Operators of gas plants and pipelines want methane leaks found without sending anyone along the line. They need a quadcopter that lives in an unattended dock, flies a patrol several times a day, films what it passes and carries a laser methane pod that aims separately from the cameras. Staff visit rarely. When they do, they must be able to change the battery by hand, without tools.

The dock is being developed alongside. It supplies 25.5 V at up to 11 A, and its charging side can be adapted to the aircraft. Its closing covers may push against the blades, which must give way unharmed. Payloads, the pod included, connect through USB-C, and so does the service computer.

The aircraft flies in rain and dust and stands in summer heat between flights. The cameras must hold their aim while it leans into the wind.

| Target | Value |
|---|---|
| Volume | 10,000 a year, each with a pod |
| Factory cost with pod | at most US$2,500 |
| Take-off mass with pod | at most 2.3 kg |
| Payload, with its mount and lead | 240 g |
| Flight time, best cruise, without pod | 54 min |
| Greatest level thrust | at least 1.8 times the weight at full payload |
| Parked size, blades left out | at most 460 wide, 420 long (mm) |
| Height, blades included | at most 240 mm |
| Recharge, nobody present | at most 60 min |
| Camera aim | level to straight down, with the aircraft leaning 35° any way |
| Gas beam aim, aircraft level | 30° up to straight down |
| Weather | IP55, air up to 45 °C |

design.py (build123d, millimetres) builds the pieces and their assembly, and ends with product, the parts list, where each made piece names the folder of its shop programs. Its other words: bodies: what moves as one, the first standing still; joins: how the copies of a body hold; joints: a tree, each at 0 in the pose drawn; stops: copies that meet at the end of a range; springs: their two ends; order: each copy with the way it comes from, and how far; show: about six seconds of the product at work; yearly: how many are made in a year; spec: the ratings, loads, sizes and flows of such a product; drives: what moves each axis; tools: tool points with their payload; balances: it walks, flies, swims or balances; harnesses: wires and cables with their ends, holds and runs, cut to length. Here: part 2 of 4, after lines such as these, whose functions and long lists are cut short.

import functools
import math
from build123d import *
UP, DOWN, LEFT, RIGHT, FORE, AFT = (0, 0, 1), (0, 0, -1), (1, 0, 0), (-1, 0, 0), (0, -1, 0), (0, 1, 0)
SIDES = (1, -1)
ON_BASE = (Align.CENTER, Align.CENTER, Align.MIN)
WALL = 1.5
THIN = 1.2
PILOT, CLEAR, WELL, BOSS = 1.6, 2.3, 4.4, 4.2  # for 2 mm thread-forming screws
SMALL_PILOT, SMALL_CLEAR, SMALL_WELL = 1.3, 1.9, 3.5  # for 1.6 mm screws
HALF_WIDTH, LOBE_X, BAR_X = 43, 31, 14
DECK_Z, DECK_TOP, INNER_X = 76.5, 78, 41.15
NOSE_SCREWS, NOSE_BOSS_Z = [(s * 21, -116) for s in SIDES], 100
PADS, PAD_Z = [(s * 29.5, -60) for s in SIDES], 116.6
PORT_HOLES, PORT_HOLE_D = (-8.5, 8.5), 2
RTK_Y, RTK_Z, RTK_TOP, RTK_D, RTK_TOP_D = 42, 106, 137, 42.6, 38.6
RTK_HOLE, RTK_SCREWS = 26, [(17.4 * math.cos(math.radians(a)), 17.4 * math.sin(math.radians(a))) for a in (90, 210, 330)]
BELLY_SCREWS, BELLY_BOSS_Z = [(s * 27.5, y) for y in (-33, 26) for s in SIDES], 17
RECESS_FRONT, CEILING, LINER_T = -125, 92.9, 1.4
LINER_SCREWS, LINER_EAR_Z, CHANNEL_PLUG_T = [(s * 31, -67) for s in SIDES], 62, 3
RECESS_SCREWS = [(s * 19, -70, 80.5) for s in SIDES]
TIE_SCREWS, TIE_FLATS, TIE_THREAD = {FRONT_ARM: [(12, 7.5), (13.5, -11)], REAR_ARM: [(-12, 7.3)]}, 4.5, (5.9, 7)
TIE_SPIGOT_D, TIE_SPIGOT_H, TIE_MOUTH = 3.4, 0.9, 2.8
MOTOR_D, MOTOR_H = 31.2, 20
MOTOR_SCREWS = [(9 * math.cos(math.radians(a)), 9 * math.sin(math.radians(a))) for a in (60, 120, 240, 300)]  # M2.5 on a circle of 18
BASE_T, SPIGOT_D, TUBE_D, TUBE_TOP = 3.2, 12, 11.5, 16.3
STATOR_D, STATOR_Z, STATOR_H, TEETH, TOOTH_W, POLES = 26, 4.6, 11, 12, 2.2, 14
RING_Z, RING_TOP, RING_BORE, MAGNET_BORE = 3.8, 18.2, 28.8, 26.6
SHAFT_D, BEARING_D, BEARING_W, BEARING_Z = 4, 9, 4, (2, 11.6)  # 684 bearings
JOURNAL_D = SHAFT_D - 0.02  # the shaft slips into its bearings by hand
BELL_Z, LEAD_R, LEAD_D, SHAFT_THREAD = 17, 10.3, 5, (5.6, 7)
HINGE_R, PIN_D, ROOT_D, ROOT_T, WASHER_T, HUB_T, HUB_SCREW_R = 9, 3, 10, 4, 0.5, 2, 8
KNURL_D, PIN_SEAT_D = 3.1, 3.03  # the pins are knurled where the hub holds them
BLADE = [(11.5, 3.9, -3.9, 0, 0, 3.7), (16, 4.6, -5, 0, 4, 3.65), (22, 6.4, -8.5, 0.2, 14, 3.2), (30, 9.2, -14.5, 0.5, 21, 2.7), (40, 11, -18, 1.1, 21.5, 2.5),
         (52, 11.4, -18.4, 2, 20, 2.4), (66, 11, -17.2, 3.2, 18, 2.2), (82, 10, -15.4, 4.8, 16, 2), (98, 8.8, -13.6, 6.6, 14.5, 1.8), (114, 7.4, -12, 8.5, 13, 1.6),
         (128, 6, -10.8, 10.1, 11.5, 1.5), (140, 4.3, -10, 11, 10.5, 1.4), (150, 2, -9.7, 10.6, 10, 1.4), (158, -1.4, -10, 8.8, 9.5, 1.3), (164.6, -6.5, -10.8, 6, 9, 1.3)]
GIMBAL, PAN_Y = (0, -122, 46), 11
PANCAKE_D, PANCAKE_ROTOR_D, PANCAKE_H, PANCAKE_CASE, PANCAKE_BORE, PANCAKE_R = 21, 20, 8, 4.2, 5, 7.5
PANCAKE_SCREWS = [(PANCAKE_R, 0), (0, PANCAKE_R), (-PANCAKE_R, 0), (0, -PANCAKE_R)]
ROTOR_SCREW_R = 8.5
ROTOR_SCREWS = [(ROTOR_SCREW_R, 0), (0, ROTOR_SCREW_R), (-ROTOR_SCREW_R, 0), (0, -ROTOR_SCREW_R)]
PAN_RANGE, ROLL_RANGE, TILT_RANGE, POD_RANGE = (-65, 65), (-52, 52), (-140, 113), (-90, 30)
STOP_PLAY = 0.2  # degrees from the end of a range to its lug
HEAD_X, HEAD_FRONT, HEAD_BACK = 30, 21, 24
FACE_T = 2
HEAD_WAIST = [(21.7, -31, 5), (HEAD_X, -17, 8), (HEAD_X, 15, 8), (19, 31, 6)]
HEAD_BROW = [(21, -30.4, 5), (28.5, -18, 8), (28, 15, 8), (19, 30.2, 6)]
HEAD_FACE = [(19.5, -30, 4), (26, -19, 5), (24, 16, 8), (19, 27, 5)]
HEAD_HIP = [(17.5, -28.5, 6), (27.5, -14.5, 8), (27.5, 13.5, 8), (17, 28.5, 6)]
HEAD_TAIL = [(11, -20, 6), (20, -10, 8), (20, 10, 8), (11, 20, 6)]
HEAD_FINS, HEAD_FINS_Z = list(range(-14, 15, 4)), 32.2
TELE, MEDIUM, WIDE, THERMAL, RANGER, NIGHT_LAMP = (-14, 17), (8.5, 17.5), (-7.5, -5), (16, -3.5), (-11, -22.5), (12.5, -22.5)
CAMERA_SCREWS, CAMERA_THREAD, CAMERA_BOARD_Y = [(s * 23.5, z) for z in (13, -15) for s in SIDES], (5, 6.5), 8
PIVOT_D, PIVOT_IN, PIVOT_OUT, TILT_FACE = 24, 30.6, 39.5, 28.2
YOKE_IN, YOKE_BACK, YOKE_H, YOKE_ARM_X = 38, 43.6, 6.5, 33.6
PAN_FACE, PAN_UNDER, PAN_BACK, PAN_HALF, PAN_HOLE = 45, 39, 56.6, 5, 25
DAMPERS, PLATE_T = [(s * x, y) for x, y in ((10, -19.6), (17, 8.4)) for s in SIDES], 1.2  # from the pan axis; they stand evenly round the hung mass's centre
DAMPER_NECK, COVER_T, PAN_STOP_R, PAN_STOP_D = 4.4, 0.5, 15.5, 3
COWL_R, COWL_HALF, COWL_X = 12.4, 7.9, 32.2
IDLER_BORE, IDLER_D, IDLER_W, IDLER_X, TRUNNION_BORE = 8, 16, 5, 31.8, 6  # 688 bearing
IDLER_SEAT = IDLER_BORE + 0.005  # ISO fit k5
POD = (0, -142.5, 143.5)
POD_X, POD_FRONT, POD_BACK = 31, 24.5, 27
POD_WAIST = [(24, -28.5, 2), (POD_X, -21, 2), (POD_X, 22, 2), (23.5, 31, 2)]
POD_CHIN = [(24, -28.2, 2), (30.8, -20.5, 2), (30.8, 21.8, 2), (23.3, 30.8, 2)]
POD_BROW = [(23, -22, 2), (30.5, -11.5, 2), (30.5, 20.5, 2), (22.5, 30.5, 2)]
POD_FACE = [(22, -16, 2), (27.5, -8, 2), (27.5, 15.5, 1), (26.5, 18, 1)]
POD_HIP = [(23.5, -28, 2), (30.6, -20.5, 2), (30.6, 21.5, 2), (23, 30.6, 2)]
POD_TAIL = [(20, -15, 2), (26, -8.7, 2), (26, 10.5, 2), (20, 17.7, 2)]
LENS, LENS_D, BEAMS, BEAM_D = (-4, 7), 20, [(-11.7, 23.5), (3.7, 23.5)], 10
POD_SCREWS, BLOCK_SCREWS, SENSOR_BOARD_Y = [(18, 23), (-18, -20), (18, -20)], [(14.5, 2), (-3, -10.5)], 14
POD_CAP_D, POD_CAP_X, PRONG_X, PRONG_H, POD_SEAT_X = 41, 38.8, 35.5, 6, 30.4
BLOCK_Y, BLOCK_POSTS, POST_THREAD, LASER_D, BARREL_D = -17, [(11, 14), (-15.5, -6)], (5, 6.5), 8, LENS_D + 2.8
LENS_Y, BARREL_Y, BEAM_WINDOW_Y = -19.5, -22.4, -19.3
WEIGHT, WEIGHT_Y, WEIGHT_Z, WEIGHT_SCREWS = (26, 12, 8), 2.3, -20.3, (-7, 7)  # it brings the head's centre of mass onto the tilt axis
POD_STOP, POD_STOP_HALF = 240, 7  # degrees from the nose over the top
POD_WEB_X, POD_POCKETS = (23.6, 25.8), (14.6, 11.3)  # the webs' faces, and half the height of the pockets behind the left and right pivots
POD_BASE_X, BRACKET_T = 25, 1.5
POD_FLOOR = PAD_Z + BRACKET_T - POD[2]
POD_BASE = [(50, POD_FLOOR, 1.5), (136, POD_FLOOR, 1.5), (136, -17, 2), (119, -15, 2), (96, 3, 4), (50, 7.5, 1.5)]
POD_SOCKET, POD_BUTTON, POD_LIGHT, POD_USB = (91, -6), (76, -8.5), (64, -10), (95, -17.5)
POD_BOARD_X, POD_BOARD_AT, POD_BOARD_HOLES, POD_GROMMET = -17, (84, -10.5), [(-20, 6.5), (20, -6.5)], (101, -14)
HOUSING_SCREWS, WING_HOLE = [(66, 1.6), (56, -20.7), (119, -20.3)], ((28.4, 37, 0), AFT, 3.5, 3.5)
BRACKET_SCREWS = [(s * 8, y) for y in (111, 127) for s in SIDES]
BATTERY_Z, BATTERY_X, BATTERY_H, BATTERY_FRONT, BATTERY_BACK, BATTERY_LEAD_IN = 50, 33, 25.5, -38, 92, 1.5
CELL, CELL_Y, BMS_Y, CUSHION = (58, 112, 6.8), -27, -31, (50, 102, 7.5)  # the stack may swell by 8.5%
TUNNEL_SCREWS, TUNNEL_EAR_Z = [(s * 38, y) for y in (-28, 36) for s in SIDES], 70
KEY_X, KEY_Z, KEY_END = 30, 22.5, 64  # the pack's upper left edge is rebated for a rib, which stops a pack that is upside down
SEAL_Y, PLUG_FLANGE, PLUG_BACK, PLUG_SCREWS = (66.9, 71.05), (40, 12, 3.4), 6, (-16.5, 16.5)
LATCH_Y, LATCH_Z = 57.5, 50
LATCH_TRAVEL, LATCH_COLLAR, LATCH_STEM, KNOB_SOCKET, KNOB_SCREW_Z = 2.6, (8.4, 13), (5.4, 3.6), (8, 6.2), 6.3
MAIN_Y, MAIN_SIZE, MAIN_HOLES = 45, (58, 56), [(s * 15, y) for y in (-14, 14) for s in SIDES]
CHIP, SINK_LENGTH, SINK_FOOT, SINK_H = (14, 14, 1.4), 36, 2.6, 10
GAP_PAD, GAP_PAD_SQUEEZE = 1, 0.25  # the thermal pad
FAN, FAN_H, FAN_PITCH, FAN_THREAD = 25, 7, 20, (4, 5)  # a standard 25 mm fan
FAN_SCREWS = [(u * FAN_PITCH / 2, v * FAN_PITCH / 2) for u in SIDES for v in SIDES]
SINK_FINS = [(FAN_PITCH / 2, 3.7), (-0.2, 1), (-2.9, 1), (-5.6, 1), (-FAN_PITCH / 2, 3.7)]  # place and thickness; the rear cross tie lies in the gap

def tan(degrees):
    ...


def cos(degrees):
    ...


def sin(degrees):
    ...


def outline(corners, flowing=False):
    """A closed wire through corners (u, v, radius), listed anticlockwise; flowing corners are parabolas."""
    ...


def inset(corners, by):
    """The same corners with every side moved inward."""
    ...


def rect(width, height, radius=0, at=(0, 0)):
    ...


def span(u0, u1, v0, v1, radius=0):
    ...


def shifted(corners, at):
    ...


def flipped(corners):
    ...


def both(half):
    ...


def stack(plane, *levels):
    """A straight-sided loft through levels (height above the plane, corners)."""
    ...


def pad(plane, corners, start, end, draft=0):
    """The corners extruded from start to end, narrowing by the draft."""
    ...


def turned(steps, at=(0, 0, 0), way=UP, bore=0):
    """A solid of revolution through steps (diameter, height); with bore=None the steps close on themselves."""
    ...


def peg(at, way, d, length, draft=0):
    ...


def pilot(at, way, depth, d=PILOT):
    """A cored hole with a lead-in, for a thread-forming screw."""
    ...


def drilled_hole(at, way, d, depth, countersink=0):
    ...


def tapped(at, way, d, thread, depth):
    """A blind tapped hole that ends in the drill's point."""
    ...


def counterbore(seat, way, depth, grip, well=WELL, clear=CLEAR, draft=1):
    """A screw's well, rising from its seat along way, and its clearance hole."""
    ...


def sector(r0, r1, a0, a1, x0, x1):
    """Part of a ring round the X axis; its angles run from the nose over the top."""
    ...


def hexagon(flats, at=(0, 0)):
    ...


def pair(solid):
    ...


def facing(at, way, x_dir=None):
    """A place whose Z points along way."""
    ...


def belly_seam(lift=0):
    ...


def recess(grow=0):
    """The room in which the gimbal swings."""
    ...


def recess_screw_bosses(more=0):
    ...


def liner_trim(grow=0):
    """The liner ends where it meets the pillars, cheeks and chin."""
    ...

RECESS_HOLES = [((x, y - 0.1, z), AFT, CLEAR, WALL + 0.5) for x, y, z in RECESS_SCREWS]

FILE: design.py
def make_nose_liner(drilled=True):
    pan = Vector(0, GIMBAL[1] + PAN_Y, CEILING - 1)
    with BuildPart() as part:
        add([recess(LINER_T), *recess_screw_bosses()])
        add(pad(Plane.XY, span(-DAMPERS[0][0] - 4.6, DAMPERS[0][0] + 4.6, pan.Y + DAMPERS[0][1] - 4.6, -116, 4), CEILING, CEILING + LINER_T))  # it laps under the chin
        add([peg((x, y, NOSE_BOSS_Z), DOWN, BOSS, NOSE_BOSS_Z - CEILING - 1, -1) for x, y in NOSE_SCREWS])
        add([pad(Plane.XY, span(x - 3.8, x + 3.8, y - 17, y + 3.8, 3.5), LINER_EAR_Z, 21, -0.6) for x, y in LINER_SCREWS])
        add([recess(), *[pad(Plane.XY, span(x - 2.4, x + 2.4, y - 17, y + 2.4, 2.1), LINER_EAR_Z - WALL, 20.5, -0.6) for x, y in LINER_SCREWS]], mode=Mode.SUBTRACT)
        add([pad(Plane.XY, span(x - 2.3, x + 2.3, y - 12, y + 0.1, 0.4), z - 10, z + 2.2, 0.6) for x, y, z in RECESS_SCREWS], mode=Mode.SUBTRACT)
        add(liner_trim(), mode=Mode.INTERSECT)
        for side, flank in ((1, PAN_HALF + COVER_T), (-1, PAN_HALF)):  # the pan arm's stops
            angle = PAN_RANGE[1] + math.degrees(math.asin((flank + PAN_STOP_D / 2) / PAN_STOP_R))
            add(peg((side * PAN_STOP_R * sin(angle), pan.Y + PAN_STOP_R * cos(angle), CEILING), DOWN, PAN_STOP_D, 5.5, 0.6))
        split(bisect_by=belly_seam())
        holes = [peg(pan, UP, PAN_HOLE, 3), *[drilled_hole(*hole) for hole in RECESS_HOLES]] * drilled + [peg(pan + at, UP, DAMPER_NECK, 3) for at in DAMPERS]
        holes += [pilot((x, y, NOSE_BOSS_Z), DOWN, 5.8) for x, y in NOSE_SCREWS] + [peg((x, y, LINER_EAR_Z - 2), UP, CLEAR, 3) for x, y in LINER_SCREWS]
        holes += pair(pad(Plane.XY, span(12.3, 14.2, -81, -70), 70, 95, 0.6))
        add(holes, mode=Mode.SUBTRACT)
    return part.part


def make_channel_plug():
    """Shuts the foot of a liner screw's channel."""
    with BuildPart() as part:
        with BuildSketch():
            add(Face(outline([(-3.1, -3.7, 1), (3.1, -10.7, 0.6), (3.1, 3, 2.8), (-3.1, 3, 2.8)])))
        extrude(amount=CHANNEL_PLUG_T)
    return part.part


def make_rtk_cap():
    height = RTK_TOP - RTK_Z
    with BuildPart() as part:
        Cone(RTK_D / 2, RTK_TOP_D / 2, height, align=ON_BASE)
        fillet(part.edges().sort_by(Axis.Z)[-1], 2.5)
        add(turned([(RTK_D - 2 * WALL, 0), (RTK_TOP_D - 2 * WALL + 0.3, height - WALL - 1), (RTK_TOP_D - 2 * WALL - 1.7, height - WALL)]), mode=Mode.SUBTRACT)
        rib = lambda inner, outer, half: [(inner, -half, 1.5), (outer, -half, 0), (outer, half, 0), (inner, half, 1.5)]
        ribs = stack(Plane.XY, (1, rib(15.6, 20.3, 1.7)), (height - 1, rib(15.3, 18.3, 2)))
        add([Rot(0, 0, angle) * ribs for angle in (90, 210, 330)])
        add([pilot((x, y, 1), UP, 6, SMALL_PILOT) for x, y in RTK_SCREWS], mode=Mode.SUBTRACT)
    return part.part


def make_port_cover():
    with BuildPart() as part:
        add(stack(Plane.XY, (0, rect(24, 12, 2.5)), (0.5, rect(24, 12, 2.5)), (0.9, rect(27, 14.5, 3)), (3.4, rect(26, 13.5, 3)), (4.6, rect(23.5, 11, 2.5))))
        add(pad(Plane.XY, rect(8.84, 3.06, 1.4), 0, -3, 2))  # squeezed in the USB-C mouth
        stem = [(PORT_HOLE_D + 0.2, 0), (PORT_HOLE_D + 0.2, 1.5), (PORT_HOLE_D - 0.2, 2)]
        for y, neck, barb in zip(PORT_HOLES, (14, 4), (3.4, 3)):  # its tether, and a stud that snaps in behind the hull's wall
            add(turned([*stem, (PORT_HOLE_D - 0.2, neck), (barb, neck), (barb, neck + 0.4), (1.2, neck + 2)], (y, 0, 0), DOWN))
    return part.part


# ---------------------------------------------------------------- Rotors

LIP_Z, LIP_D = BEARING_Z[1] + BEARING_W, 7.6
BASE_UNDER = [(SPIGOT_D - 0.6, -1.5), (SPIGOT_D, -1.2), (SPIGOT_D, 0), (MOTOR_D - 0.6, 0), (MOTOR_D, 0.3)]
BASE_OVER = [(MOTOR_D, BASE_T - 0.6), (MOTOR_D - 1.2, BASE_T), (13, BASE_T), (13, STATOR_Z), (TUBE_D, STATOR_Z), (TUBE_D, TUBE_TOP - 0.3), (TUBE_D - 0.6, TUBE_TOP)]
BASE_GROOVE = (MOTOR_D - 0.8, 1.1, 0.7)  # diameter, height, width
BASE_BORE = [(LIP_D, LIP_Z), (BEARING_D - 0.01, LIP_Z), (BEARING_D - 0.01, -1.2), (BEARING_D + 0.6, -1.5)]
BELL = [(5.6, LIP_Z), (5.6, BELL_Z - 0.5), (6.6, BELL_Z), (RING_BORE - 0.65, BELL_Z), (RING_BORE - 0.05, BELL_Z + 0.3), (RING_BORE - 0.05, RING_TOP),
        (MOTOR_D, RING_TOP), (MOTOR_D, MOTOR_H - 0.4), (MOTOR_D - 0.8, MOTOR_H)]
BELL_VENTS, BELL_VENT_D = [(10 * cos(a), 10 * sin(a)) for a in (47, 133, 227, 313)], 6
HUB_SCREWS, HUB_PINS = [(0, s * HUB_SCREW_R) for s in SIDES], [(s * HINGE_R, 0) for s in SIDES]
SHAFT_END, SHAFT_HEAD, BELL_BORE = BEARING_Z[0] - 0.1, 5.2, JOURNAL_D - 0.03
SHAFT = [(SHAFT_D - 0.6, SHAFT_END), (JOURNAL_D, SHAFT_END + 0.3), (JOURNAL_D, MOTOR_H), (SHAFT_HEAD, MOTOR_H), (SHAFT_HEAD, MOTOR_H + 0.6), (SHAFT_HEAD - 0.4, MOTOR_H + 0.8)]
SPACER = (BEARING_D - 0.1, BEARING_D - 1.6, BEARING_Z[1] - BEARING_Z[0] - BEARING_W)


def make_motor_base():
    with BuildPart() as part:
        add(turned([*BASE_UNDER, *BASE_OVER, (LIP_D, TUBE_TOP), *BASE_BORE], bore=None))
        groove_d, z, width = BASE_GROOVE
        add(turned([(MOTOR_D + 1, z), (MOTOR_D + 1, z + width)], bore=groove_d), mode=Mode.SUBTRACT)
        with Locations(*MOTOR_SCREWS):
            Hole(2.5 / 2)
        with Locations((-LEAD_R, 0)):
            Hole(LEAD_D / 2)
    return part.part


def make_bearing_spacer():
    outside, bore, length = SPACER
    return round_part([(outside - 0.4, 0), (outside, 0.2), (outside, length - 0.2), (outside - 0.4, length)], bore)


def make_motor_bell():
    with BuildPart() as part:
        add(turned(BELL, bore=BELL_BORE))
        for places, d in ((BELL_VENTS, BELL_VENT_D), (HUB_SCREWS, 2.5), (HUB_PINS, PIN_D + 0.1)):
            with Locations(*[(x, y, MOTOR_H) for x, y in places]):
                Hole(d / 2)
    return part.part


def make_motor_shaft():
    """Its head keeps the bell on against the thrust; the screw seats on its end, which leaves the bearings their float."""
    with BuildPart() as part:
        add(turned(SHAFT))
        add(tapped((0, 0, SHAFT_END), UP, 2, *SHAFT_THREAD), mode=Mode.SUBTRACT)
    return part.part


def make_stator():
    with BuildPart() as part:
        with BuildSketch(Plane.XY.offset(STATOR_Z)):
            Circle(STATOR_D / 2)
            Circle(STATOR_D / 2 - 0.9, mode=Mode.SUBTRACT)
            with PolarLocations(STATOR_D / 2, TEETH, 180 / TEETH):
                Rectangle(3, 1.5, mode=Mode.SUBTRACT)
            with PolarLocations(9.6, TEETH):
                Rectangle(5.6, TOOTH_W)
            Circle(7.3)
            Circle(TUBE_D / 2 + 0.02, mode=Mode.SUBTRACT)
        extrude(amount=STATOR_H)
        coil = pad(Plane.YZ, rect(3.9, STATOR_H + 2, 1.2, (0, STATOR_Z + STATOR_H / 2)), 7.8, 11.7)
        add([Rot(0, 0, k * 360 / TEETH) * coil for k in range(TEETH)])
    return part.part


def make_magnet_ring():
    with BuildPart() as part:
        add(turned([(MOTOR_D - 0.5, RING_Z), (MOTOR_D, RING_Z + 0.25), (MOTOR_D, RING_TOP - 0.25), (MOTOR_D - 0.5, RING_TOP)], bore=RING_BORE))
        with BuildSketch(Plane.XY.offset(STATOR_Z)):
            with PolarLocations(MAGNET_BORE / 2 + 0.8, POLES):
                Rectangle(1.6, 5)
        extrude(amount=STATOR_H)
    return part.part


SPRING_WASHER, WASHER_ROOM = (8, 3.2, 0.12, 1.1), 0.7  # a curved spring washer takes up each blade's play: its sizes when free, and its room
BLADE_Z, HUB_Z = WASHER_T + ROOT_T / 2, WASHER_T + ROOT_T + WASHER_ROOM


def make_propeller_hub(drilled=True):
    with BuildPart() as part:
        add(pad(Plane.XY, [(HINGE_R + 6.5, 0, 4), (0, HUB_SCREW_R + 4.7, 3.5), (-HINGE_R - 6.5, 0, 4), (0, -HUB_SCREW_R - 4.7, 3.5)], HUB_Z, HUB_Z + HUB_T, 4))
        add([peg((x, y, HUB_Z), DOWN, 5.2, HUB_Z, 2.5) for x, y in HUB_SCREWS])
        if drilled:
            with Locations(*HUB_SCREWS):
                Hole(2.7 / 2)
            with Locations(*HUB_PINS):
                Hole(PIN_SEAT_D / 2)
    return part.part


PIN = [(PIN_D - 0.6, -10), (PIN_D, -9.5), (PIN_D, -HUB_T), (KNURL_D, -HUB_T), (KNURL_D, 0), (5.2, 0), (5.2, 0.8), (4.4, 1.2)]


def make_blade_pin():
    with BuildPart() as part:
        add(turned(PIN))
    return part.part


def blade_section(row, hand):
    radius, leading, trailing, lift, angle, thickness = row
    point = lambda along, high: (radius - HINGE_R, hand * (y := leading + (trailing - leading) * along), lift + y * tan(angle) + high * thickness)
    camber = 0.35 * min(angle / 14, 1)
    edge = 0.95 / thickness  # a blunt trailing edge
    upper = [(0, 0), (0.003, 0.7), (0.15, 0.65 + camber), (0.9, 0.25 + camber), (0.997, edge), (1, 0)]
    lower = [(1, 0), (0.997, -edge), (0.9, camber - 0.25), (0.15, camber - 0.65), (0.003, -0.7), (0, 0)]
    return Wire([Edge.make_bezier(*[point(*p) for p in side]) for side in (upper, lower)])


def blade(hand):
    """hand: 1 turns anticlockwise seen from above."""
    with BuildPart() as part:
        add(Solid.make_loft([blade_section(row, hand) for row in BLADE]))
        add(Rot(0, 0, 180) * turned([(ROOT_D - 0.3, -ROOT_T / 2), (ROOT_D, 0.6), (ROOT_D - 0.2, ROOT_T / 2)]))
        Hole((PIN_D + 0.15) / 2)
    return part.part


def make_blade_ccw():
    return blade(1)


def make_blade_cw():
    return blade(-1)


# ---------------------------------------------------------------- Gimbal

ROLL_BACK = YOKE_BACK + PANCAKE_H
WIRE_HOLE, GROMMET_H, BUSH_LENGTH = rect(9.6, 6.6, 3), 1.3, 9
PLATE_HOLE = Rot(0, 0, 45) * Pos(0.7, 0)
WIRE_HOLES = {"yoke": facing((0, YOKE_BACK, 0), FORE, LEFT), "roll": facing((0, ROLL_BACK, 1.5), AFT, UP), "pan": facing((0, PAN_Y + 1.5, PAN_FACE), DOWN, AFT),
              "plate": Pos(0, PAN_Y, PAN_FACE + PANCAKE_H) * PLATE_HOLE}


def wire_hole(name, more=0, start=-0.1, end=1.5):
    return WIRE_HOLES[name] * pad(Plane.XY, inset(WIRE_HOLE, -more), start, end, 2)


def make_wire_grommet():
    with BuildPart() as part:
        with BuildSketch():
            add(Face(outline(WIRE_HOLE), [outline(inset(WIRE_HOLE, 0.55))]))
        extrude(amount=GROMMET_H)
    return part.part

def make_damper_plate():
    (front_x, front_y), (rear_x, rear_y) = DAMPERS[0], DAMPERS[2]
    with BuildPart() as part:
        with BuildSketch():
            ear = [(front_x - 4, front_y + 5.3, 1), (front_x - 4, front_y - 4, 3.8), (front_x + 4, front_y - 4, 3.8)]
            add(Face(outline(both([*ear, (front_x + 4, rear_y - 8, 4), (rear_x + 4.3, rear_y - 3, 4), (rear_x + 4.3, rear_y + 4, 4), (9, 21.3, 4)]))))
            with Locations(*DAMPERS):
                Circle(DAMPER_NECK / 2, mode=Mode.SUBTRACT)
            with Locations(*PANCAKE_SCREWS):
                Circle(0.9, mode=Mode.SUBTRACT)
            add(PLATE_HOLE * Face(outline(WIRE_HOLE)), mode=Mode.SUBTRACT)
        extrude(amount=PLATE_T)
    return part.part


DAMPER_H, PAN_SEAL_H = GIMBAL[2] + PAN_FACE + PANCAKE_H - CEILING - LINER_T, 6.4


def make_pan_seal():
    """A collar of very soft foam between liner and damper plate, squeezed by a quarter."""
    with BuildPart() as part:
        with BuildSketch():
            add(Face(outline(rect(28.4, 28.4, 13.6)), [outline(rect(PANCAKE_D + 0.4, PANCAKE_D + 0.4, 10.2))]))
        extrude(amount=PAN_SEAL_H)
    return part.part


DAMPER_ENDS = (-LINER_T - 1.4, DAMPER_H + PLATE_T + 1.4)
DAMPER_BORE = [(0, DAMPER_H - 0.5), (3, DAMPER_H - 0.5), (6.1, DAMPER_H / 2 + 0.1), (6.1, DAMPER_H / 2 - 0.1), (3, 0.5), (3, DAMPER_ENDS[0])]


def make_damper():
    """A hollow ball, shut at the top, of 40 Shore A and about 0.9 N/mm: four tune the gimbal to 21 Hz, a third of the rotors' rate in hover."""
    top, head = DAMPER_H + PLATE_T, DAMPER_NECK + 2.2
    with BuildPart() as part:
        add(turned([(DAMPER_NECK, DAMPER_ENDS[0]), (head, -LINER_T - 0.6), (head, -LINER_T), (DAMPER_NECK, -LINER_T), (DAMPER_NECK, 0), (5.6, 0), (5.6, 1.1), (7.2, DAMPER_H / 2 - 0.3),
                    (7.2, DAMPER_H / 2 + 0.3), (5.6, DAMPER_H - 1.1), (5.6, DAMPER_H), (DAMPER_NECK, DAMPER_H), (DAMPER_NECK, top), (head, top), (head, top + 0.6), (DAMPER_NECK, DAMPER_ENDS[1]),
                    (0, DAMPER_ENDS[1]), *DAMPER_BORE], bore=None))
    return part.part


PAN_ARM = [(PAN_Y - 6, PAN_UNDER, 2), (26, PAN_UNDER, 14), (ROLL_BACK, 13, 8), (ROLL_BACK, -5.5, 0.5), (PAN_BACK, -5.5, 2), (PAN_BACK, 16.5, 13), (28.5, PAN_FACE, 12), (PAN_Y - 6, PAN_FACE, 0.5)]


def motor_cup(at, way, pull, d):
    """The seat of a pancake motor whose face lies at that point: the cup, its back drafted both ways along pull, and the room in it."""
    roof = pad(Plane.XZ, [(-15, -0.93, 0), (0, -1.14, 0), (15, -0.93, 0), (15, 3, 0), (-15, 3, 0)], -15, 15)
    return facing(at, way, pull) * (turned([(d + 2.8, -THIN), (d + 2.5, 2)]) & roof), turned([(d + 0.1, 0), (d + 0.2, 1.7), (d + 0.9, 2.1)], at, way)


# The seats of the screws that hold the pan rotor and the roll stator, and the roll rotor, and the way to their heads
PAN_ARM_SCREWS = [((x, PAN_Y - y, PAN_FACE - (1.05 if x else 1.14)), DOWN) for x, y in ROTOR_SCREWS[:3]] + [((x, ROLL_BACK + (1.06 if x else 1.14), -y), AFT) for x, y in PANCAKE_SCREWS[:3]]
YOKE_SCREWS = [((0, YOKE_BACK - 1.05, s * ROTOR_SCREW_R), FORE) for s in SIDES]


def cup_holes(seats):
    return [(Vector(at) + Vector(way) * 0.1, -Vector(way), 1.8, 1.8) for at, way in seats]


def make_pan_arm(drilled=True):
    cups = [motor_cup((0, PAN_Y, PAN_FACE), UP, LEFT, PANCAKE_ROTOR_D), motor_cup((0, ROLL_BACK, 0), FORE, LEFT, PANCAKE_D)]
    with BuildPart() as part:
        add(stack(Plane.YZ, (-PAN_HALF, inset(PAN_ARM, 0.15)), (0, PAN_ARM), (PAN_HALF, inset(PAN_ARM, 0.1))))
        add([cup for cup, _ in cups])
        add([room for _, room in cups], mode=Mode.SUBTRACT)
        add(pad(Plane.YZ, inset(PAN_ARM, 1.09), PAN_HALF + 0.05, -PAN_HALF + WALL, 1), mode=Mode.SUBTRACT)
        add([wire_hole("pan"), wire_hole("roll")], mode=Mode.SUBTRACT)
        if drilled:
            add([drilled_hole(*hole) for hole in cup_holes(PAN_ARM_SCREWS)], mode=Mode.SUBTRACT)
    return part.part


def make_pan_arm_cover():
    with BuildPart() as part:
        with BuildSketch():
            add(Face(outline(inset(PAN_ARM, 0.15))))
            with Locations((PAN_Y, PAN_FACE)):
                Rectangle(24, 2 * THIN + 0.2, mode=Mode.SUBTRACT)
            with Locations((ROLL_BACK, 0)):
                Rectangle(2 * THIN + 0.2, 24, mode=Mode.SUBTRACT)
        extrude(amount=COVER_T)
    return part.part


def yoke_plan(start=0):
    return [(-YOKE_ARM_X, start, 0.5), (-YOKE_ARM_X, 28, 6), (-24.5, YOKE_IN, 6), (24.5, YOKE_IN, 6), (YOKE_ARM_X, 28, 6), (YOKE_ARM_X, start, 0.5),
            (PIVOT_OUT - 0.1, start, 0.5), (PIVOT_OUT + 0.05, 30.2, 11), (27, YOKE_BACK, 11), (-27, YOKE_BACK, 11), (-PIVOT_OUT - 0.05, 30.2, 11), (-PIVOT_OUT + 0.1, start, 0.5)]


def yoke_notch():
    """Leads the wires from a pivot into the channel."""
    return pad(Plane.YZ, span(7, 16, -2.5, 2.5, 1), PIVOT_OUT + 1, TILT_FACE + PANCAKE_H + 0.1, 2)


def yoke_stops():
    """Two fins that meet the pan arm's flanks, and a lug behind each pivot that the camera's cowl meets."""
    roll, cowl = ROLL_RANGE[1] + STOP_PLAY, math.degrees(math.asin(COWL_HALF / COWL_R))
    stops = pair(sector(PIVOT_D / 2 - 0.8, COWL_R + 1.6, cowl + TILT_RANGE[1] + STOP_PLAY, 360 - cowl + TILT_RANGE[0] - STOP_PLAY, PIVOT_IN - 1, YOKE_ARM_X + 0.5)
                 & pad(Plane.XY, span(PIVOT_IN + 0.2, PIVOT_OUT, 0, 20), -1, 8, 1.5))
    for side, flank in ((1, PAN_HALF + COVER_T), (-1, PAN_HALF)):
        x = (flank + YOKE_H * sin(roll)) / cos(roll)
        fin = span(side * x, side * (x + 1.6), YOKE_BACK - 0.7, ROLL_BACK - 1)
        stops.append(stack(Plane.XY, (-YOKE_H, span(side * x, side * (x + 1.6), YOKE_BACK - 0.7, YOKE_BACK + 0.5)), (0, inset(fin, -0.2)), (YOKE_H, fin)))
    return stops


def make_yoke(bored=True):
    ribs = [step for k in range(3) for step in ((PIVOT_D, PIVOT_IN + 1.6 + 2.2 * k), (PIVOT_D - 0.7, PIVOT_IN + 2.2 + 2.2 * k), (PIVOT_D, PIVOT_IN + 2.8 + 2.2 * k))]
    cup, cup_room = motor_cup((0, YOKE_BACK, 0), AFT, UP, PANCAKE_ROTOR_D)
    shoulder, mouth = TILT_FACE + PANCAKE_H - PANCAKE_CASE, (PANCAKE_D + 0.4, PIVOT_OUT + 1)
    with BuildPart() as part:
        add(stack(Plane.XY, (-YOKE_H, inset(yoke_plan(), 0.12)), (0, yoke_plan()), (YOKE_H, inset(yoke_plan(), 0.2))))
        add(pair(turned([(12, PIVOT_IN - 0.15), (PIVOT_D - 0.6, PIVOT_IN + 0.2), (PIVOT_D, PIVOT_IN + 0.6), *ribs, (PIVOT_D, PIVOT_OUT - 0.4), (PIVOT_D - 0.6, PIVOT_OUT)], way=LEFT)) + [cup])
        add(yoke_stops())
        add(cup_room, mode=Mode.SUBTRACT)
        add(turned([(PANCAKE_ROTOR_D + 0.35, PIVOT_IN - 1), (PANCAKE_ROTOR_D + 0.45, shoulder), (PANCAKE_D + 0.1, shoulder), mouth], way=LEFT), mode=Mode.SUBTRACT)
        add(turned([(IDLER_D - 2.3, PIVOT_IN - 1), (IDLER_D - 2, IDLER_X), (IDLER_D - (0.01 if bored else 0.9), IDLER_X), (IDLER_D - (0.01 if bored else 0.4), IDLER_X + 3.6),
                    (PANCAKE_D, IDLER_X + 3.6), mouth], way=RIGHT), mode=Mode.SUBTRACT)
        add(pad(Plane.XY, inset(yoke_plan(11.5), 1.09), -YOKE_H - 0.05, YOKE_H - 2.5, 1.2), mode=Mode.SUBTRACT)  # wire channel
        add(pair(yoke_notch()), mode=Mode.SUBTRACT)
        add(wire_hole("yoke"), mode=Mode.SUBTRACT)
        if bored:
            add([drilled_hole(*hole) for hole in cup_holes(YOKE_SCREWS)], mode=Mode.SUBTRACT)
    return part.part


def make_yoke_cover():
    with BuildPart() as part:
        with BuildSketch():
            add(Face(outline(inset(yoke_plan(11), 0.15))))
            with Locations((0, YOKE_BACK)):
                Rectangle(22, 2 * THIN + 0.2, mode=Mode.SUBTRACT)
                Rectangle(4, 5.4, mode=Mode.SUBTRACT)
        extrude(amount=COVER_T)
    return part.part


def make_pivot_cap():
    plan = [(-11.3, -5.5, 5), (-3, -11.5, 6), (7, -10.8, 6), (17.5, -4.5, 2), (17.5, 4.5, 2), (7, 10.8, 6), (-3, 11.5, 6), (-11.3, 5.5, 5)]
    with BuildPart() as part:
        add(stack(Plane.XY, (0, plan), (1, inset(plan, 0.15)), (2.4, inset(plan, 1.8))))
        add(peg((0, 0, 0), DOWN, PANCAKE_D + 0.2, 1, 3) - pad(Plane.XY, span(5, 12, -3.5, 3.5), 1, -2))  # spigot
        add([turned([(19.1, -1.1), (18.9, 0.3), (17, 1.1)]), pad(Plane.XY, span(5, 15, -2.5, 2.5, 1), -0.1, 1, 5)], mode=Mode.SUBTRACT)
    return part.part


def camera_front_body(wall=0):
    return stack(Plane.XZ, (-0.01 * bool(wall), inset(both(HEAD_WAIST), wall)), (15, inset(both(HEAD_BROW), wall)), (HEAD_FRONT - wall * FACE_T / THIN, inset(both(HEAD_FACE), wall * 0.85)))


def camera_rear_body(wall=0):
    return stack(Plane.XZ, (0.01 * bool(wall), inset(both(HEAD_WAIST), wall)), (-15 + wall / 3, inset(both(HEAD_HIP), wall)), (wall - HEAD_BACK, inset(both(HEAD_TAIL), wall / 2)))


def tilt_pads(way):
    """They thicken a shell round the tilt axis."""
    return pair(pad(Plane.XZ, span(TILT_FACE - 1.3, HEAD_X + 2, -14, 12), -0.1 * way, 25 * way, -2))


def tilt_blends(way):
    return pair(turned([(PIVOT_D + 6, HEAD_X - 2.8), (PIVOT_D + 2.4, HEAD_X - 1.3), (PIVOT_D + 0.4, HEAD_X)], way=LEFT) & pad(Plane.XZ, rect(2 * HEAD_X - 0.02, 60), 0, 20 * way, 1.5))


def tilt_seats(more=0):
    """Shouldered seats for the tilt rotor and the trunnion, with a way for the wires and notches for the rotor's two dogs."""
    seat = turned([(10 + more, TILT_FACE - 3), (10 + more, TILT_FACE - 0.3), (PANCAKE_ROTOR_D + 0.05 + more, TILT_FACE - 0.02), (PANCAKE_ROTOR_D + 0.05 + more, 60)], way=LEFT)
    return pair(seat) + [pad(Plane.YZ, span(-1.53, 1.53, s * (ROTOR_SCREW_R - 1.6), s * (ROTOR_SCREW_R + 1.6), 0.8), TILT_FACE - 3, TILT_FACE + 0.1) for s in SIDES]


def cowl_pockets():
    """The core reaches through these to form the back of each cowl."""
    return pair((peg((HEAD_X - 2, 0, 0), LEFT, 2 * COWL_R, 30) & pad(Plane.XZ, rect(200, 2 * COWL_HALF + 0.7), 0, 20, 1.5)) - pad(Plane.XZ, rect(2 * HEAD_X - 1.8, 60), 0, 20, -1.5))


MEDIUM_WINDOW = [(-8.5, -7, 1.5), (9, -7, 1.5), (9, 2, 2), (6, 7, 2), (-8.5, 7, 1.5)]
WIDE_WINDOW = [(-9.5, -8, 1.5), (10, -8, 1.5), (7.5, 11.5, 1.5), (-9.5, 6, 1.5)]
RANGER_WINDOW = [(-7.5, -5, 3), (12, -5, 1), (11, 5, 1), (-12, 5, 2)]


def make_camera_front(drilled=True):
    panes = [shifted(MEDIUM_WINDOW, MEDIUM), shifted(WIDE_WINDOW, WIDE), shifted(RANGER_WINDOW, RANGER)]
    on_face = lambda at: (at[0], -HEAD_FRONT, at[1])
    with BuildPart() as room:
        add(camera_front_body(THIN))
        add([pad(Plane.XZ, span(x * 0.925, x * 1.3, z - 1.9, z + 1.9, 1.8), -0.1, HEAD_FRONT, -2) for x, z in CAMERA_SCREWS] + tilt_pads(1), mode=Mode.SUBTRACT)
    with BuildPart() as part:
        add([camera_front_body(), *tilt_blends(1)])
        add(pair(turned([(2 * COWL_R + 9, HEAD_X - 3.3), (2 * COWL_R + 4, HEAD_X + 0.4), (2 * COWL_R + 2.6, COWL_X)], way=LEFT, bore=2 * COWL_R)
                 & pad(Plane.XZ, rect(2 * COWL_X, 2 * COWL_HALF), 9, 20, 2)))
        add([turned([(21, -5), (20.4, 2.2), (19, 3)], on_face(THERMAL), FORE), turned([(21.3, -7), (21, -2), (18.4, 0.8)], on_face(TELE), FORE)])
        add([pad(Plane.XZ, inset(pane, -2.2), HEAD_FRONT - 0.5, HEAD_FRONT + 0.5, 40) for pane in panes[:2]])
        add(pad(Plane.XZ, both([(19, -29.6, 4), (26.3, -16.2, 2.5)]), HEAD_FRONT - 0.5, HEAD_FRONT + 0.6, 10))
        add([pad(Plane.XZ, span(x - 0.85, x + 0.85, z * 29.5, z * HEAD_FINS_Z), 0, 14, 1) for x in HEAD_FINS for z in SIDES])
        add(room.part, mode=Mode.SUBTRACT)
        add([pad(Plane.XZ, pane, HEAD_FRONT - 1, HEAD_FRONT + 1, -8) for pane in panes], mode=Mode.SUBTRACT)
        add([pad(Plane.XZ, inset(pane, 1), HEAD_FRONT - 2, HEAD_FRONT, -4) for pane in panes], mode=Mode.SUBTRACT)
        add([turned([(d - 2.2, -2), (d - 2, -1), (d, -1), (d + 0.6, 1)], on_face(at), FORE) for at, d in ((TELE, 15), (NIGHT_LAMP, 9))], mode=Mode.SUBTRACT)
        add(turned([(10, -2), (10.2, 1), (12, 1), (12.2, 2), (15, 3.1)], on_face(THERMAL), FORE), mode=Mode.SUBTRACT)
        add(tilt_seats() + cowl_pockets(), mode=Mode.SUBTRACT)
        if drilled:
            add([tapped((x, 0, z), FORE, 1.6, *CAMERA_THREAD) for x, z in CAMERA_SCREWS], mode=Mode.SUBTRACT)
    return part.part


def make_camera_rear():
    with BuildPart() as room:
        add(camera_rear_body(THIN))
        add([pad(Plane.XZ, span(x * 0.885, x * 1.4, z - 2.9, z + 2.9, 2.7), 0.1, -HEAD_BACK, -2) for x, z in CAMERA_SCREWS] + tilt_pads(-1), mode=Mode.SUBTRACT)
    with BuildPart() as part:
        add([camera_rear_body(), *tilt_blends(-1)])
        add(room.part, mode=Mode.SUBTRACT)
        add(tilt_seats(), mode=Mode.SUBTRACT)
        add([counterbore((x, 2, z), AFT, 22, 3, SMALL_WELL, SMALL_CLEAR, 2) for x, z in CAMERA_SCREWS], mode=Mode.SUBTRACT)
    return part.part


BEARING_STEP = IDLER_X - TILT_FACE
CAMERA_TRUNNION = [(PANCAKE_ROTOR_D, 0), (PANCAKE_ROTOR_D, 1.8), (10, 1.8), (10, BEARING_STEP), (IDLER_SEAT, BEARING_STEP), (IDLER_SEAT, 7.6), (IDLER_BORE - 0.6, 7.9)]


def make_camera_trunnion():
    with BuildPart() as part:
        add(turned([(TRUNNION_BORE + 1, 0), *CAMERA_TRUNNION, (TRUNNION_BORE, 7.9), (TRUNNION_BORE, 0.5)], bore=None))
    return part.part


# ---------------------------------------------------------------- Gas pod

def pod_front_body(wall=0):
    return stack(Plane.XZ, (-0.01 * bool(wall), inset(both(POD_WAIST), wall)), (12 - wall / 3, inset(both(POD_CHIN), wall)), (19.5 - wall / 3, inset(both(POD_BROW), wall * 1.05)),
                 (POD_FRONT - wall, inset(both(POD_FACE), wall * 0.6)))


def pod_rear_body(wall=0):
    return stack(Plane.XZ, (0.01 * bool(wall), inset(both(POD_WAIST), wall)), (-16 + wall / 3, inset(both(POD_HIP), wall)), (wall - POD_BACK, inset(both(POD_TAIL), wall * 0.6)))


def pod_webs(way):
    """Webs that carry the tilt motor's rotor and the bearing. Their flanges meet the side walls, so that rain at the pivots runs out again."""
    (inside, outside), (left, right) = POD_WEB_X, POD_POCKETS
    channel = lambda z: [(inside, -z - THIN, 0.5), (POD_X, -z - THIN, 0), (POD_X, -z, 0), (outside, -z, 0.8), (outside, z, 0.8), (POD_X, z, 0), (POD_X, z + THIN, 0), (inside, z + THIN, 0.5)]
    return [pad(Plane.XZ, corners, -0.1 * way, 30 * way, -0.6) for corners in (channel(left), flipped(channel(right)))]


def pod_stop_slot(more=0):
    """The lug on the left prong runs in it."""
    half = POD_STOP_HALF + STOP_PLAY + 4 * more
    return sector(10, 14.4 + more, POD_STOP - POD_RANGE[1] - half, POD_STOP - POD_RANGE[0] + half, 28, 60)


def pod_seats():
    return [peg((-22, 0, 0), RIGHT, PANCAKE_ROTOR_D + 0.1, 5), peg((22, 0, 0), LEFT, IDLER_D + 0.06, 5), *pair(peg((28, 0, 0), LEFT, PANCAKE_D + 1.2, 5)), pod_stop_slot()]


def make_pod_front():
    with BuildPart() as room:
        add(pod_front_body(WALL))
        add(pod_webs(1) + [peg((x, 0.1, z), FORE, BOSS - 0.2, 30, -0.6) for x, z in POD_SCREWS], mode=Mode.SUBTRACT)
        add([peg((x, BLOCK_Y, z), FORE, BOSS, 8, -1) for x, z in BLOCK_SCREWS] + [peg((x, BEAM_WINDOW_Y + THIN, z), FORE, BEAM_D + 2.4, 7, -1) for x, z in BEAMS], mode=Mode.SUBTRACT)
        add(peg((LENS[0], BARREL_Y - 0.05, LENS[1]), FORE, BARREL_D, WALL, -5), mode=Mode.SUBTRACT)  # the land for the barrel's sealing bead
    with BuildPart() as part:
        add(pod_front_body())
        add(room.part, mode=Mode.SUBTRACT)
        add(pod_seats(), mode=Mode.SUBTRACT)
        add(peg((LENS[0], -16, LENS[1]), FORE, LENS_D - 0.2, 10, -1), mode=Mode.SUBTRACT)
        add([counterbore((x, BEAM_WINDOW_Y, z), FORE, 7, 2, BEAM_D - 0.08, LASER_D + 0.4) for x, z in BEAMS], mode=Mode.SUBTRACT)
        add([pilot((x, 0, z), FORE, 7) for x, z in POD_SCREWS] + [pilot((x, BLOCK_Y, z), FORE, 5.5) for x, z in BLOCK_SCREWS], mode=Mode.SUBTRACT)
    return part.part


def make_pod_rear():
    with BuildPart() as room:
        add(pod_rear_body(WALL))
        add(pod_webs(-1) + [peg((x, -0.1, z), AFT, WELL + 2.4, 30, -1) for x, z in POD_SCREWS], mode=Mode.SUBTRACT)
        add([peg((x, WEIGHT_Y + WEIGHT[2], WEIGHT_Z), AFT, BOSS, 20, -0.6) for x in WEIGHT_SCREWS], mode=Mode.SUBTRACT)
    with BuildPart() as part:
        add(pod_rear_body())
        add(room.part, mode=Mode.SUBTRACT)
        add(pod_seats() + [counterbore((x, WALL, z), AFT, 28, 2) for x, z in POD_SCREWS], mode=Mode.SUBTRACT)
        add([pilot((x, WEIGHT_Y + WEIGHT[2], WEIGHT_Z), AFT, 7) for x in WEIGHT_SCREWS], mode=Mode.SUBTRACT)
    return part.part


def make_counterweight():
    with BuildPart() as part:
        Box(*WEIGHT, align=ON_BASE)
        with Locations(*[(x, 0) for x in WEIGHT_SCREWS]):
            Hole(CLEAR / 2)
    return part.part


def make_pod_cap():
    """Z runs outward along the tilt axis, Y aft."""
    rim, r = POD_X + 0.8, POD_CAP_D / 2
    with BuildPart() as part:
        with BuildSketch(Plane.XZ):
            with BuildLine():
                Polyline((11.5, POD_CAP_X), (0, POD_CAP_X), (0, POD_CAP_X - WALL), (11.3, POD_CAP_X - WALL))
                TangentArc((11.3, POD_CAP_X - WALL), (r - WALL - 0.1, rim + 2.3), tangent=(1, -0.08))
                Polyline((r - WALL - 0.1, rim + 2.3), (r - WALL, rim), (r, rim), (r - 0.15, rim + 3))
                TangentArc((11.5, POD_CAP_X), (r - 0.15, rim + 3), tangent=(1, -0.08))
            make_face()
        revolve(axis=Axis.Z)
        add([peg((x, y, PRONG_X), UP, 5.6, 2.2, -2) for x, y in PANCAKE_SCREWS])
        add([counterbore((x, y, POD_CAP_X - 1.7), UP, 3, 3, 3.3, 1.8) for x, y in PANCAKE_SCREWS], mode=Mode.SUBTRACT)
        add(pad(Plane.XY, span(-PRONG_H - 0.5, PRONG_H + 0.5, 14, 25), rim - 1, PRONG_X + 0.1, 2), mode=Mode.SUBTRACT)
    return part.part


def pod_housing_body(wall=0):
    """The left half of the pod's base, with its wing and the prong that carries the head."""
    start = -0.01 * bool(wall)
    box = stack(Plane.YZ, (start, inset(POD_BASE, wall)), (POD_BASE_X - 1.5 - wall / 2, inset(POD_BASE, wall + 0.3)), (POD_BASE_X - wall, inset(POD_BASE, wall / 2 + 1.8)))
    wing = stack(Plane.YZ, (start, inset(span(38 - wall / 7, 54.8, -PRONG_H - 0.7, PRONG_H + 0.7, 0.6), wall)),
                 (PRONG_X - wall, inset(span(37.6 + wall / 2.4, 54.4, -PRONG_H - 0.3, PRONG_H + 0.3, 0.6), wall)))
    prong = pad(Plane.YZ, inset(span(0, 38.6, -PRONG_H, PRONG_H, 0.3), wall), POD_X + 0.8 + start, PRONG_X - wall, 1)
    return box.fuse(wing, prong, peg((POD_X + 0.8 + start, 0, 0), LEFT, 28 - 2 * wall, PRONG_X - POD_X - 0.8 - wall - start, 1))


def pod_housing(side, drilled):
    r = WELL / 2 + THIN if side > 0 else BOSS / 2 - 0.2
    (top_y, top_z), (low_y, low_z), (tail_y, _) = HOUSING_SCREWS
    bosses = [span(top_y - r, top_y + r, top_z - r, 14, r * 0.9), span(44 if side > 0 else low_y - r, low_y + r, -32, low_z + r, r * 0.9), span(tail_y - r, tail_y + r, -32, -8, 1)]
    with BuildPart() as room:
        add(pod_housing_body(WALL))
        add([pad(Plane.YZ, span(y - 2.1, y + 2.1, POD_FLOOR - 1, POD_FLOOR + 6, 1), 5, POD_BASE_X, -0.5) for _, y in BRACKET_SCREWS[::2]], mode=Mode.SUBTRACT)
        add([pad(Plane.YZ, boss, -0.1, POD_BASE_X, -0.6) for boss in bosses], mode=Mode.SUBTRACT)
        if side < 0:
            add([peg((-POD_BOARD_X, POD_BOARD_AT[0] + y, POD_BOARD_AT[1] + z), LEFT, BOSS, 8, -1) for y, z in POD_BOARD_HOLES], mode=Mode.SUBTRACT)
    with BuildPart() as part:
        add(pod_housing_body())
        add(room.part, mode=Mode.SUBTRACT)
        add([peg((POD_SEAT_X, y, z), LEFT, 3.8, PRONG_X - POD_SEAT_X - 1, -1) for y, z in PANCAKE_SCREWS])
        add([peg((PRONG_X + 0.1, y, z), RIGHT, 1.9, 5.3, 0.5) for y, z in PANCAKE_SCREWS], mode=Mode.SUBTRACT)
        add([pilot((x, y, POD_FLOOR), UP, 5.1) for x, y in BRACKET_SCREWS[::2]], mode=Mode.SUBTRACT)
        if drilled:
            add(drilled_hole(*WING_HOLE), mode=Mode.SUBTRACT)
        if side > 0:
            add([counterbore((WALL, y, z), LEFT, 26, 2, draft=0.6) for y, z in HOUSING_SCREWS], mode=Mode.SUBTRACT)
            add(peg((POD_BASE_X - 2, *POD_GROMMET), LEFT, 5.5, 3), mode=Mode.SUBTRACT)
            add(sector(10, 15, POD_STOP - POD_STOP_HALF, POD_STOP + POD_STOP_HALF, POD_X - 1.4, PRONG_X - 1) & turned([(27.8, POD_X - 2), (27.8, PRONG_X), (22.6, PRONG_X), (23, POD_X - 2)], way=LEFT, bore=None))  # stop lug
        else:
            add([pilot((0, y, z), LEFT, 7) for y, z in HOUSING_SCREWS], mode=Mode.SUBTRACT)
            add([pilot((-POD_BOARD_X, POD_BOARD_AT[0] + y, POD_BOARD_AT[1] + z), LEFT, 5.5) for y, z in POD_BOARD_HOLES], mode=Mode.SUBTRACT)
            add([peg((POD_BASE_X - 2, *at), LEFT, d, 3) for at, d in ((POD_SOCKET, 9.2), (POD_BUTTON, 7.2), (POD_LIGHT, 3.1))], mode=Mode.SUBTRACT)
            add(pad(Plane.YZ, rect(15, 6.6, 2.5, POD_USB), POD_BASE_X - 0.5, POD_BASE_X + 1, -5), mode=Mode.SUBTRACT)
            add(pad(Plane.YZ, rect(9.6, 3.9, 1.7, POD_USB), POD_BASE_X - 2, POD_BASE_X + 1), mode=Mode.SUBTRACT)  # USB-C receptacle
            mirror(about=Plane.YZ, mode=Mode.REPLACE)
    return part.part


def make_pod_housing_left(drilled=True):
    return pod_housing(1, drilled)


def make_pod_housing_right(drilled=True):
    return pod_housing(-1, drilled)


# ---------------------------------------------------------------- Battery

def battery_envelope(wall=0):
    """The pack's rounded edges, its chamfered nose and the rebate for the hull's rib."""
    section, nose = inset(rect(2 * BATTERY_X + 0.2, 2 * BATTERY_H + 0.1, 2.6), wall), -BATTERY_FRONT - wall * 0.4
    body = stack(Plane.XZ, (nose + 0.1, inset(section, BATTERY_LEAD_IN + 0.5)), (nose - BATTERY_LEAD_IN - 0.4, section), (-100, section))
    return body - pad(Plane.XY, inset(span(KEY_X, 40, -50, KEY_END + 1), -wall), KEY_Z - wall, BATTERY_H + 1, -1)


def battery_half(way):
    """One tray of the case, from the weld seam at z = 0."""
    notch = [(-BATTERY_X, LATCH_Y + 4.6, 0.3), (-BATTERY_X + 2.2, LATCH_Y + 4.6, 0.3), (-BATTERY_X + 2.2, LATCH_Y - 4.5, 0.3), (-BATTERY_X, LATCH_Y - 4.5, 0.3)]
    plan = span(-BATTERY_X, BATTERY_X, BATTERY_FRONT, BATTERY_BACK, 4) + notch
    with BuildPart() as part:
        add(pad(Plane.XY, plan, 0, way * BATTERY_H, 0.6))
        add(pad(Plane.XY, inset(plan, 1.3), 0, way * (BATTERY_H - WALL), 0.6) & battery_envelope(THIN), mode=Mode.SUBTRACT)
        if way < 0:  # posts in the corners locate the lid
            add([turned([(3.6, 1 - BATTERY_H), (3.1, -0.3), (2.1, -0.3), (2, 1.5), (1.2, 2)], (s * (BATTERY_X - 2.9), y, 0)) for s in SIDES for y in (BATTERY_FRONT + 2.9, BATTERY_BACK - 2.9)])
        add(battery_envelope(), mode=Mode.INTERSECT)
        add([pad(Plane.XZ, rect(26.2, 8.2), -BATTERY_FRONT + 1, -BATTERY_FRONT - 2), peg((0, BATTERY_BACK + 1, 0), FORE, 10.1, 3)], mode=Mode.SUBTRACT)
    return part.part


def make_battery_tray():
    return battery_half(-1)


def make_battery_lid():
    return battery_half(1)


def make_battery_seal():
    """A ring behind the hull's window whose bead bears on the pack all round. Z runs forward."""
    opening = lambda gap: rect(2 * (BATTERY_X - 0.2 + gap), 2 * (BATTERY_H + gap), 2.6 + gap)
    length, top = SEAL_Y[1] - SEAL_Y[0], DECK_Z - BATTERY_Z
    with BuildPart() as part:
        add(pad(Plane.XY, span(-BATTERY_X - 2.2, BATTERY_X + 2.2, -BATTERY_H - 2.2, top, 0.6), 0, length))
        add(stack(Plane.XY, (0, opening(0.4)), (length - 1.6, opening(-0.4)), (length - 1.1, opening(-0.4)), (length, opening(0.4))), mode=Mode.SUBTRACT)
    return part.part


def make_cell_cushion():
    """Foam that keeps the cells pressed and lets them swell."""
    with BuildPart() as part:
        with BuildSketch():
            RectangleRounded(*CUSHION[:2], 4)
        extrude(amount=CUSHION[2])
    return part.part


KNOB_HOLES = [((0, 10, KNOB_SCREW_Z), FORE, SMALL_WELL, 3), ((0, 3.5, KNOB_SCREW_Z), FORE, 1.7, 7)]  # for a screw across the bolt's stem, from below
STEM_HOLE = ((0, 2, KNOB_SCREW_Z), FORE, SMALL_PILOT, 4.5)


def make_latch_knob(drilled=True):
    """Z runs outward from the hull's side, Y down."""
    with BuildPart() as part:
        add(stack(Plane.XY, (0, rect(21, 20, 5)), (8, rect(20, 18.5, 5)), (10, rect(16.5, 15, 4))))
        add(pad(Plane.XY, span(0, 6, 8, 16, 1.5), 0, 2.8, 2))
        add(pad(Plane.XY, rect(18, 17, 3.5), 0, 8.4, 5), mode=Mode.SUBTRACT)
        add(pad(Plane.XY, rect(*KNOB_SOCKET, 1), 4.4, 8.6, -0.6))
        add(pad(Plane.XY, inset(rect(*LATCH_STEM, 0.6), 0.06), 4.3, 8.5, 0.5), mode=Mode.SUBTRACT)
        if drilled:
            add([drilled_hole(*hole) for hole in KNOB_HOLES], mode=Mode.SUBTRACT)
    return part.part


def make_latch_bolt(drilled=True):
    with BuildPart() as part:
        add(pad(Plane.XY, rect(*LATCH_COLLAR, 1), -7.5, -9, 2))
        add(pad(Plane.XY, rect(*LATCH_STEM, 0.8), -7.5, 8.4, 0.5))
        add([pad(Plane.XY, rect(5, 1.6, 0.4, (0, s * 5.4)), -7.5, -1.6 - LATCH_TRAVEL, 1) for s in SIDES])
        add(stack(Plane.XY, (-9, span(-4, 4, -3.5, 3.5, 0.4)), (-12, span(-3.95, -2, -3.4, 3.4, 0.4))))
        if drilled:
            add(drilled_hole(*STEM_HOLE), mode=Mode.SUBTRACT)
    return part.part


SPRING_D, SPRING_WIRE, SPRING_FITTED = 7.2, 0.55, 5.9


def make_latch_spring():
    return ring(SPRING_D, SPRING_D - 2 * SPRING_WIRE, SPRING_FITTED)


TUNNEL_FLOOR, TUNNEL_FRONT, TUNNEL_END = BATTERY_Z - BATTERY_H - 0.05, BATTERY_FRONT - PLUG_FLANGE[2] + 0.1, SEAL_Y[0] - 0.3
TUNNEL_FACE = TUNNEL_FRONT - THIN - 0.28  # the outside of its front wall, at the plug

def make_battery_tunnel():
    plan = span(-BATTERY_X - 0.05, BATTERY_X + 0.05, TUNNEL_FRONT, 80, 1.5)
    with BuildPart() as part:
        add(pad(Plane.XY, inset(plan, -THIN), TUNNEL_FLOOR - WALL, TUNNEL_EAR_Z, -0.55))
        add([pad(Plane.XY, span(x * 0.88, x * 1.075, y - 4, y + 4, 1), TUNNEL_EAR_Z - WALL, TUNNEL_EAR_Z) for x, y in TUNNEL_SCREWS])
        add([peg((x, y, BELLY_BOSS_Z), UP, BOSS, TUNNEL_FLOOR - BELLY_BOSS_Z - 1, -1) for x, y in BELLY_SCREWS])
        add(pad(Plane.XY, plan, TUNNEL_FLOOR, TUNNEL_EAR_Z + 1, -0.55), mode=Mode.SUBTRACT)
        add(pair(pad(Plane.XY, span(23, 24.6, TUNNEL_FRONT - 0.8, BATTERY_FRONT + 0.25), TUNNEL_FLOOR - 0.5, BATTERY_Z, 0.6)))  # the pack stops on these ribs
        with BuildSketch(Plane.YZ):  # the floor ends in a ramp, below the window's sill
            Polygon((TUNNEL_END, 10), (90, 10), (90, 80), (42, 80), (49, 38), (TUNNEL_END - 5, TUNNEL_FLOOR + 0.2), (TUNNEL_END, TUNNEL_FLOOR - 0.6), align=None)
        extrude(amount=HALF_WIDTH, both=True, mode=Mode.SUBTRACT)
        add([pilot((x, y, BELLY_BOSS_Z), UP, 7) for x, y in BELLY_SCREWS], mode=Mode.SUBTRACT)
        add([peg((x, y, TUNNEL_EAR_Z - 2), UP, CLEAR, 3) for x, y in TUNNEL_SCREWS], mode=Mode.SUBTRACT)
        add(pad(Plane.XZ, rect(26.1, 8.1, 0, (0, BATTERY_Z)), -TUNNEL_FRONT - 1, -TUNNEL_FRONT + 3), mode=Mode.SUBTRACT)
        add([peg((x, TUNNEL_FRONT + 1, BATTERY_Z), FORE, CLEAR, 4) for x in PLUG_SCREWS], mode=Mode.SUBTRACT)
    return part.part


# ---------------------------------------------------------------- Metal parts inside

TIE_END = HALF_WIDTH + TIE_SPIGOT_H


def make_cross_tie():
    """Joins a left and a right arm's roots through the hull's sides. The arms bear on its shoulders and the screws seat on its spigots, metal on metal."""
    with BuildPart() as part:
        add(pad(Plane.XY, hexagon(TIE_FLATS), -HALF_WIDTH, HALF_WIDTH))
        Cylinder(TIE_SPIGOT_D / 2, 2 * TIE_END)
        for s in SIDES:
            add([tapped((0, 0, s * TIE_END), (0, 0, -s), 2, *TIE_THREAD), drilled_hole((0, 0, s * TIE_END), (0, 0, -s), 2, 1, TIE_MOUTH)], mode=Mode.SUBTRACT)
    return part.part


def sink_profile():
    """(y, z) of the extrusion: two feet, a bridge over the processor, and tapered fins; the outer two carry the fan."""
    foot, under = MAIN_HOLES[2][1], CHIP[2] + GAP_PAD - GAP_PAD_SQUEEZE
    fins = [(y + dy, z) for y, t in SINK_FINS for dy, z in ((t / 2 + 0.1, under + 1.3), (t / 2, SINK_H), (-t / 2, SINK_H), (-t / 2 - 0.1, under + 1.3))]
    fins[0], fins[-1] = (fins[0][0], SINK_FOOT), (fins[-1][0], SINK_FOOT)
    return [(-foot - 3, 0), (-foot + 2.5, 0), (-foot + 4, under), (foot - 4, under), (foot - 2.5, 0), (foot + 3, 0), (foot + 3, SINK_FOOT), *fins, (-foot - 3, SINK_FOOT)]


def make_heat_sink():
    with BuildPart() as part:
        with BuildSketch(Plane.YZ):
            Polygon(*sink_profile(), align=None)
        extrude(amount=SINK_LENGTH / 2, both=True)
        with Locations(*MAIN_HOLES):
            Hole(CLEAR / 2)
        add([tapped((x, y, SINK_H), DOWN, 2, *FAN_THREAD) for x, y in FAN_SCREWS], mode=Mode.SUBTRACT)
    return part.part


BRACKET = both([(13, POD[1] + 131, 4), (13, -53.5, 3), (34.5, -53.5, 4), (34.5, -66.5, 4), (21, -66.5, 3), (21, POD[1] + 54, 4)][::-1])
BRACKET_HOLES = [(x, y, 3.4) for x, y in PADS] + [(x, POD[1] + y, CLEAR) for x, y in BRACKET_SCREWS]


def make_pod_bracket():
    with BuildPart() as part:
        with BuildSketch():
            add(Face(outline(BRACKET)))
            for x, y, d in BRACKET_HOLES:
                with Locations((x, y)):
                    Circle(d / 2, mode=Mode.SUBTRACT)
        extrude(amount=BRACKET_T)
    return part.part


LENS_SEAT = ((LENS[0], BARREL_Y, LENS[1]), AFT, LENS_D, LENS_Y - 0.02 - BARREL_Y)  # drilled in one jig with the lasers' bores


def make_optical_block(drilled=True):
    back = BLOCK_Y + 2
    plate = [(-19.5, -10, 3), (-5, -15, 4), (3, -13, 4), (18.5, -1.5, 4), (15, 17, 4), (8, 28.8, 4), (-17.5, 28.8, 4)]
    with BuildPart() as part:
        add(pad(Plane.XZ, plate, -BLOCK_Y, -back, 3))
        add([turned([(LENS_D - 1, 0), (11.5, 24)], (LENS[0], back, LENS[1]), AFT), peg((LENS[0], BLOCK_Y, LENS[1]), FORE, BARREL_D, BLOCK_Y - BARREL_Y, 2)])
        add([peg((x, back, z), AFT, LASER_D + 2.3, 4, 2) for x, z in BEAMS] + [peg((x, back, z), AFT, 5.4, SENSOR_BOARD_Y - back, 1.2) for x, z in BLOCK_POSTS])
        add(turned([(LENS_D - 1, BARREL_Y - BLOCK_Y - 0.1), (7, 24.5), (8.1, 24.5), (8.4, 26.1)], (LENS[0], BLOCK_Y, LENS[1]), AFT), mode=Mode.SUBTRACT)
        if drilled:
            add([peg((x, BLOCK_Y - 1, z), AFT, LASER_D + 0.05, 8) for x, z in BEAMS] + [peg((x, BLOCK_Y - 1, z), AFT, CLEAR, 4) for x, z in BLOCK_SCREWS], mode=Mode.SUBTRACT)
            add(drilled_hole(*LENS_SEAT), mode=Mode.SUBTRACT)
            add([tapped((x, SENSOR_BOARD_Y, z), FORE, 2, *POST_THREAD) for x, z in BLOCK_POSTS], mode=Mode.SUBTRACT)
    return part.part


POD_TRUNNION = [(19, 0), (19, 3.6), (10, 3.6), (10, 4), (IDLER_SEAT, 4), (IDLER_SEAT, 8.7), (IDLER_BORE - 0.6, 9)]


def make_pod_trunnion():
    with BuildPart() as part:
        add(turned([(TRUNNION_BORE + 1, 0), *POD_TRUNNION, (TRUNNION_BORE, 9), (TRUNNION_BORE, 0.5)], bore=None))
        with Locations(*PANCAKE_SCREWS):
            Hole(1.6 / 2)
    return part.part
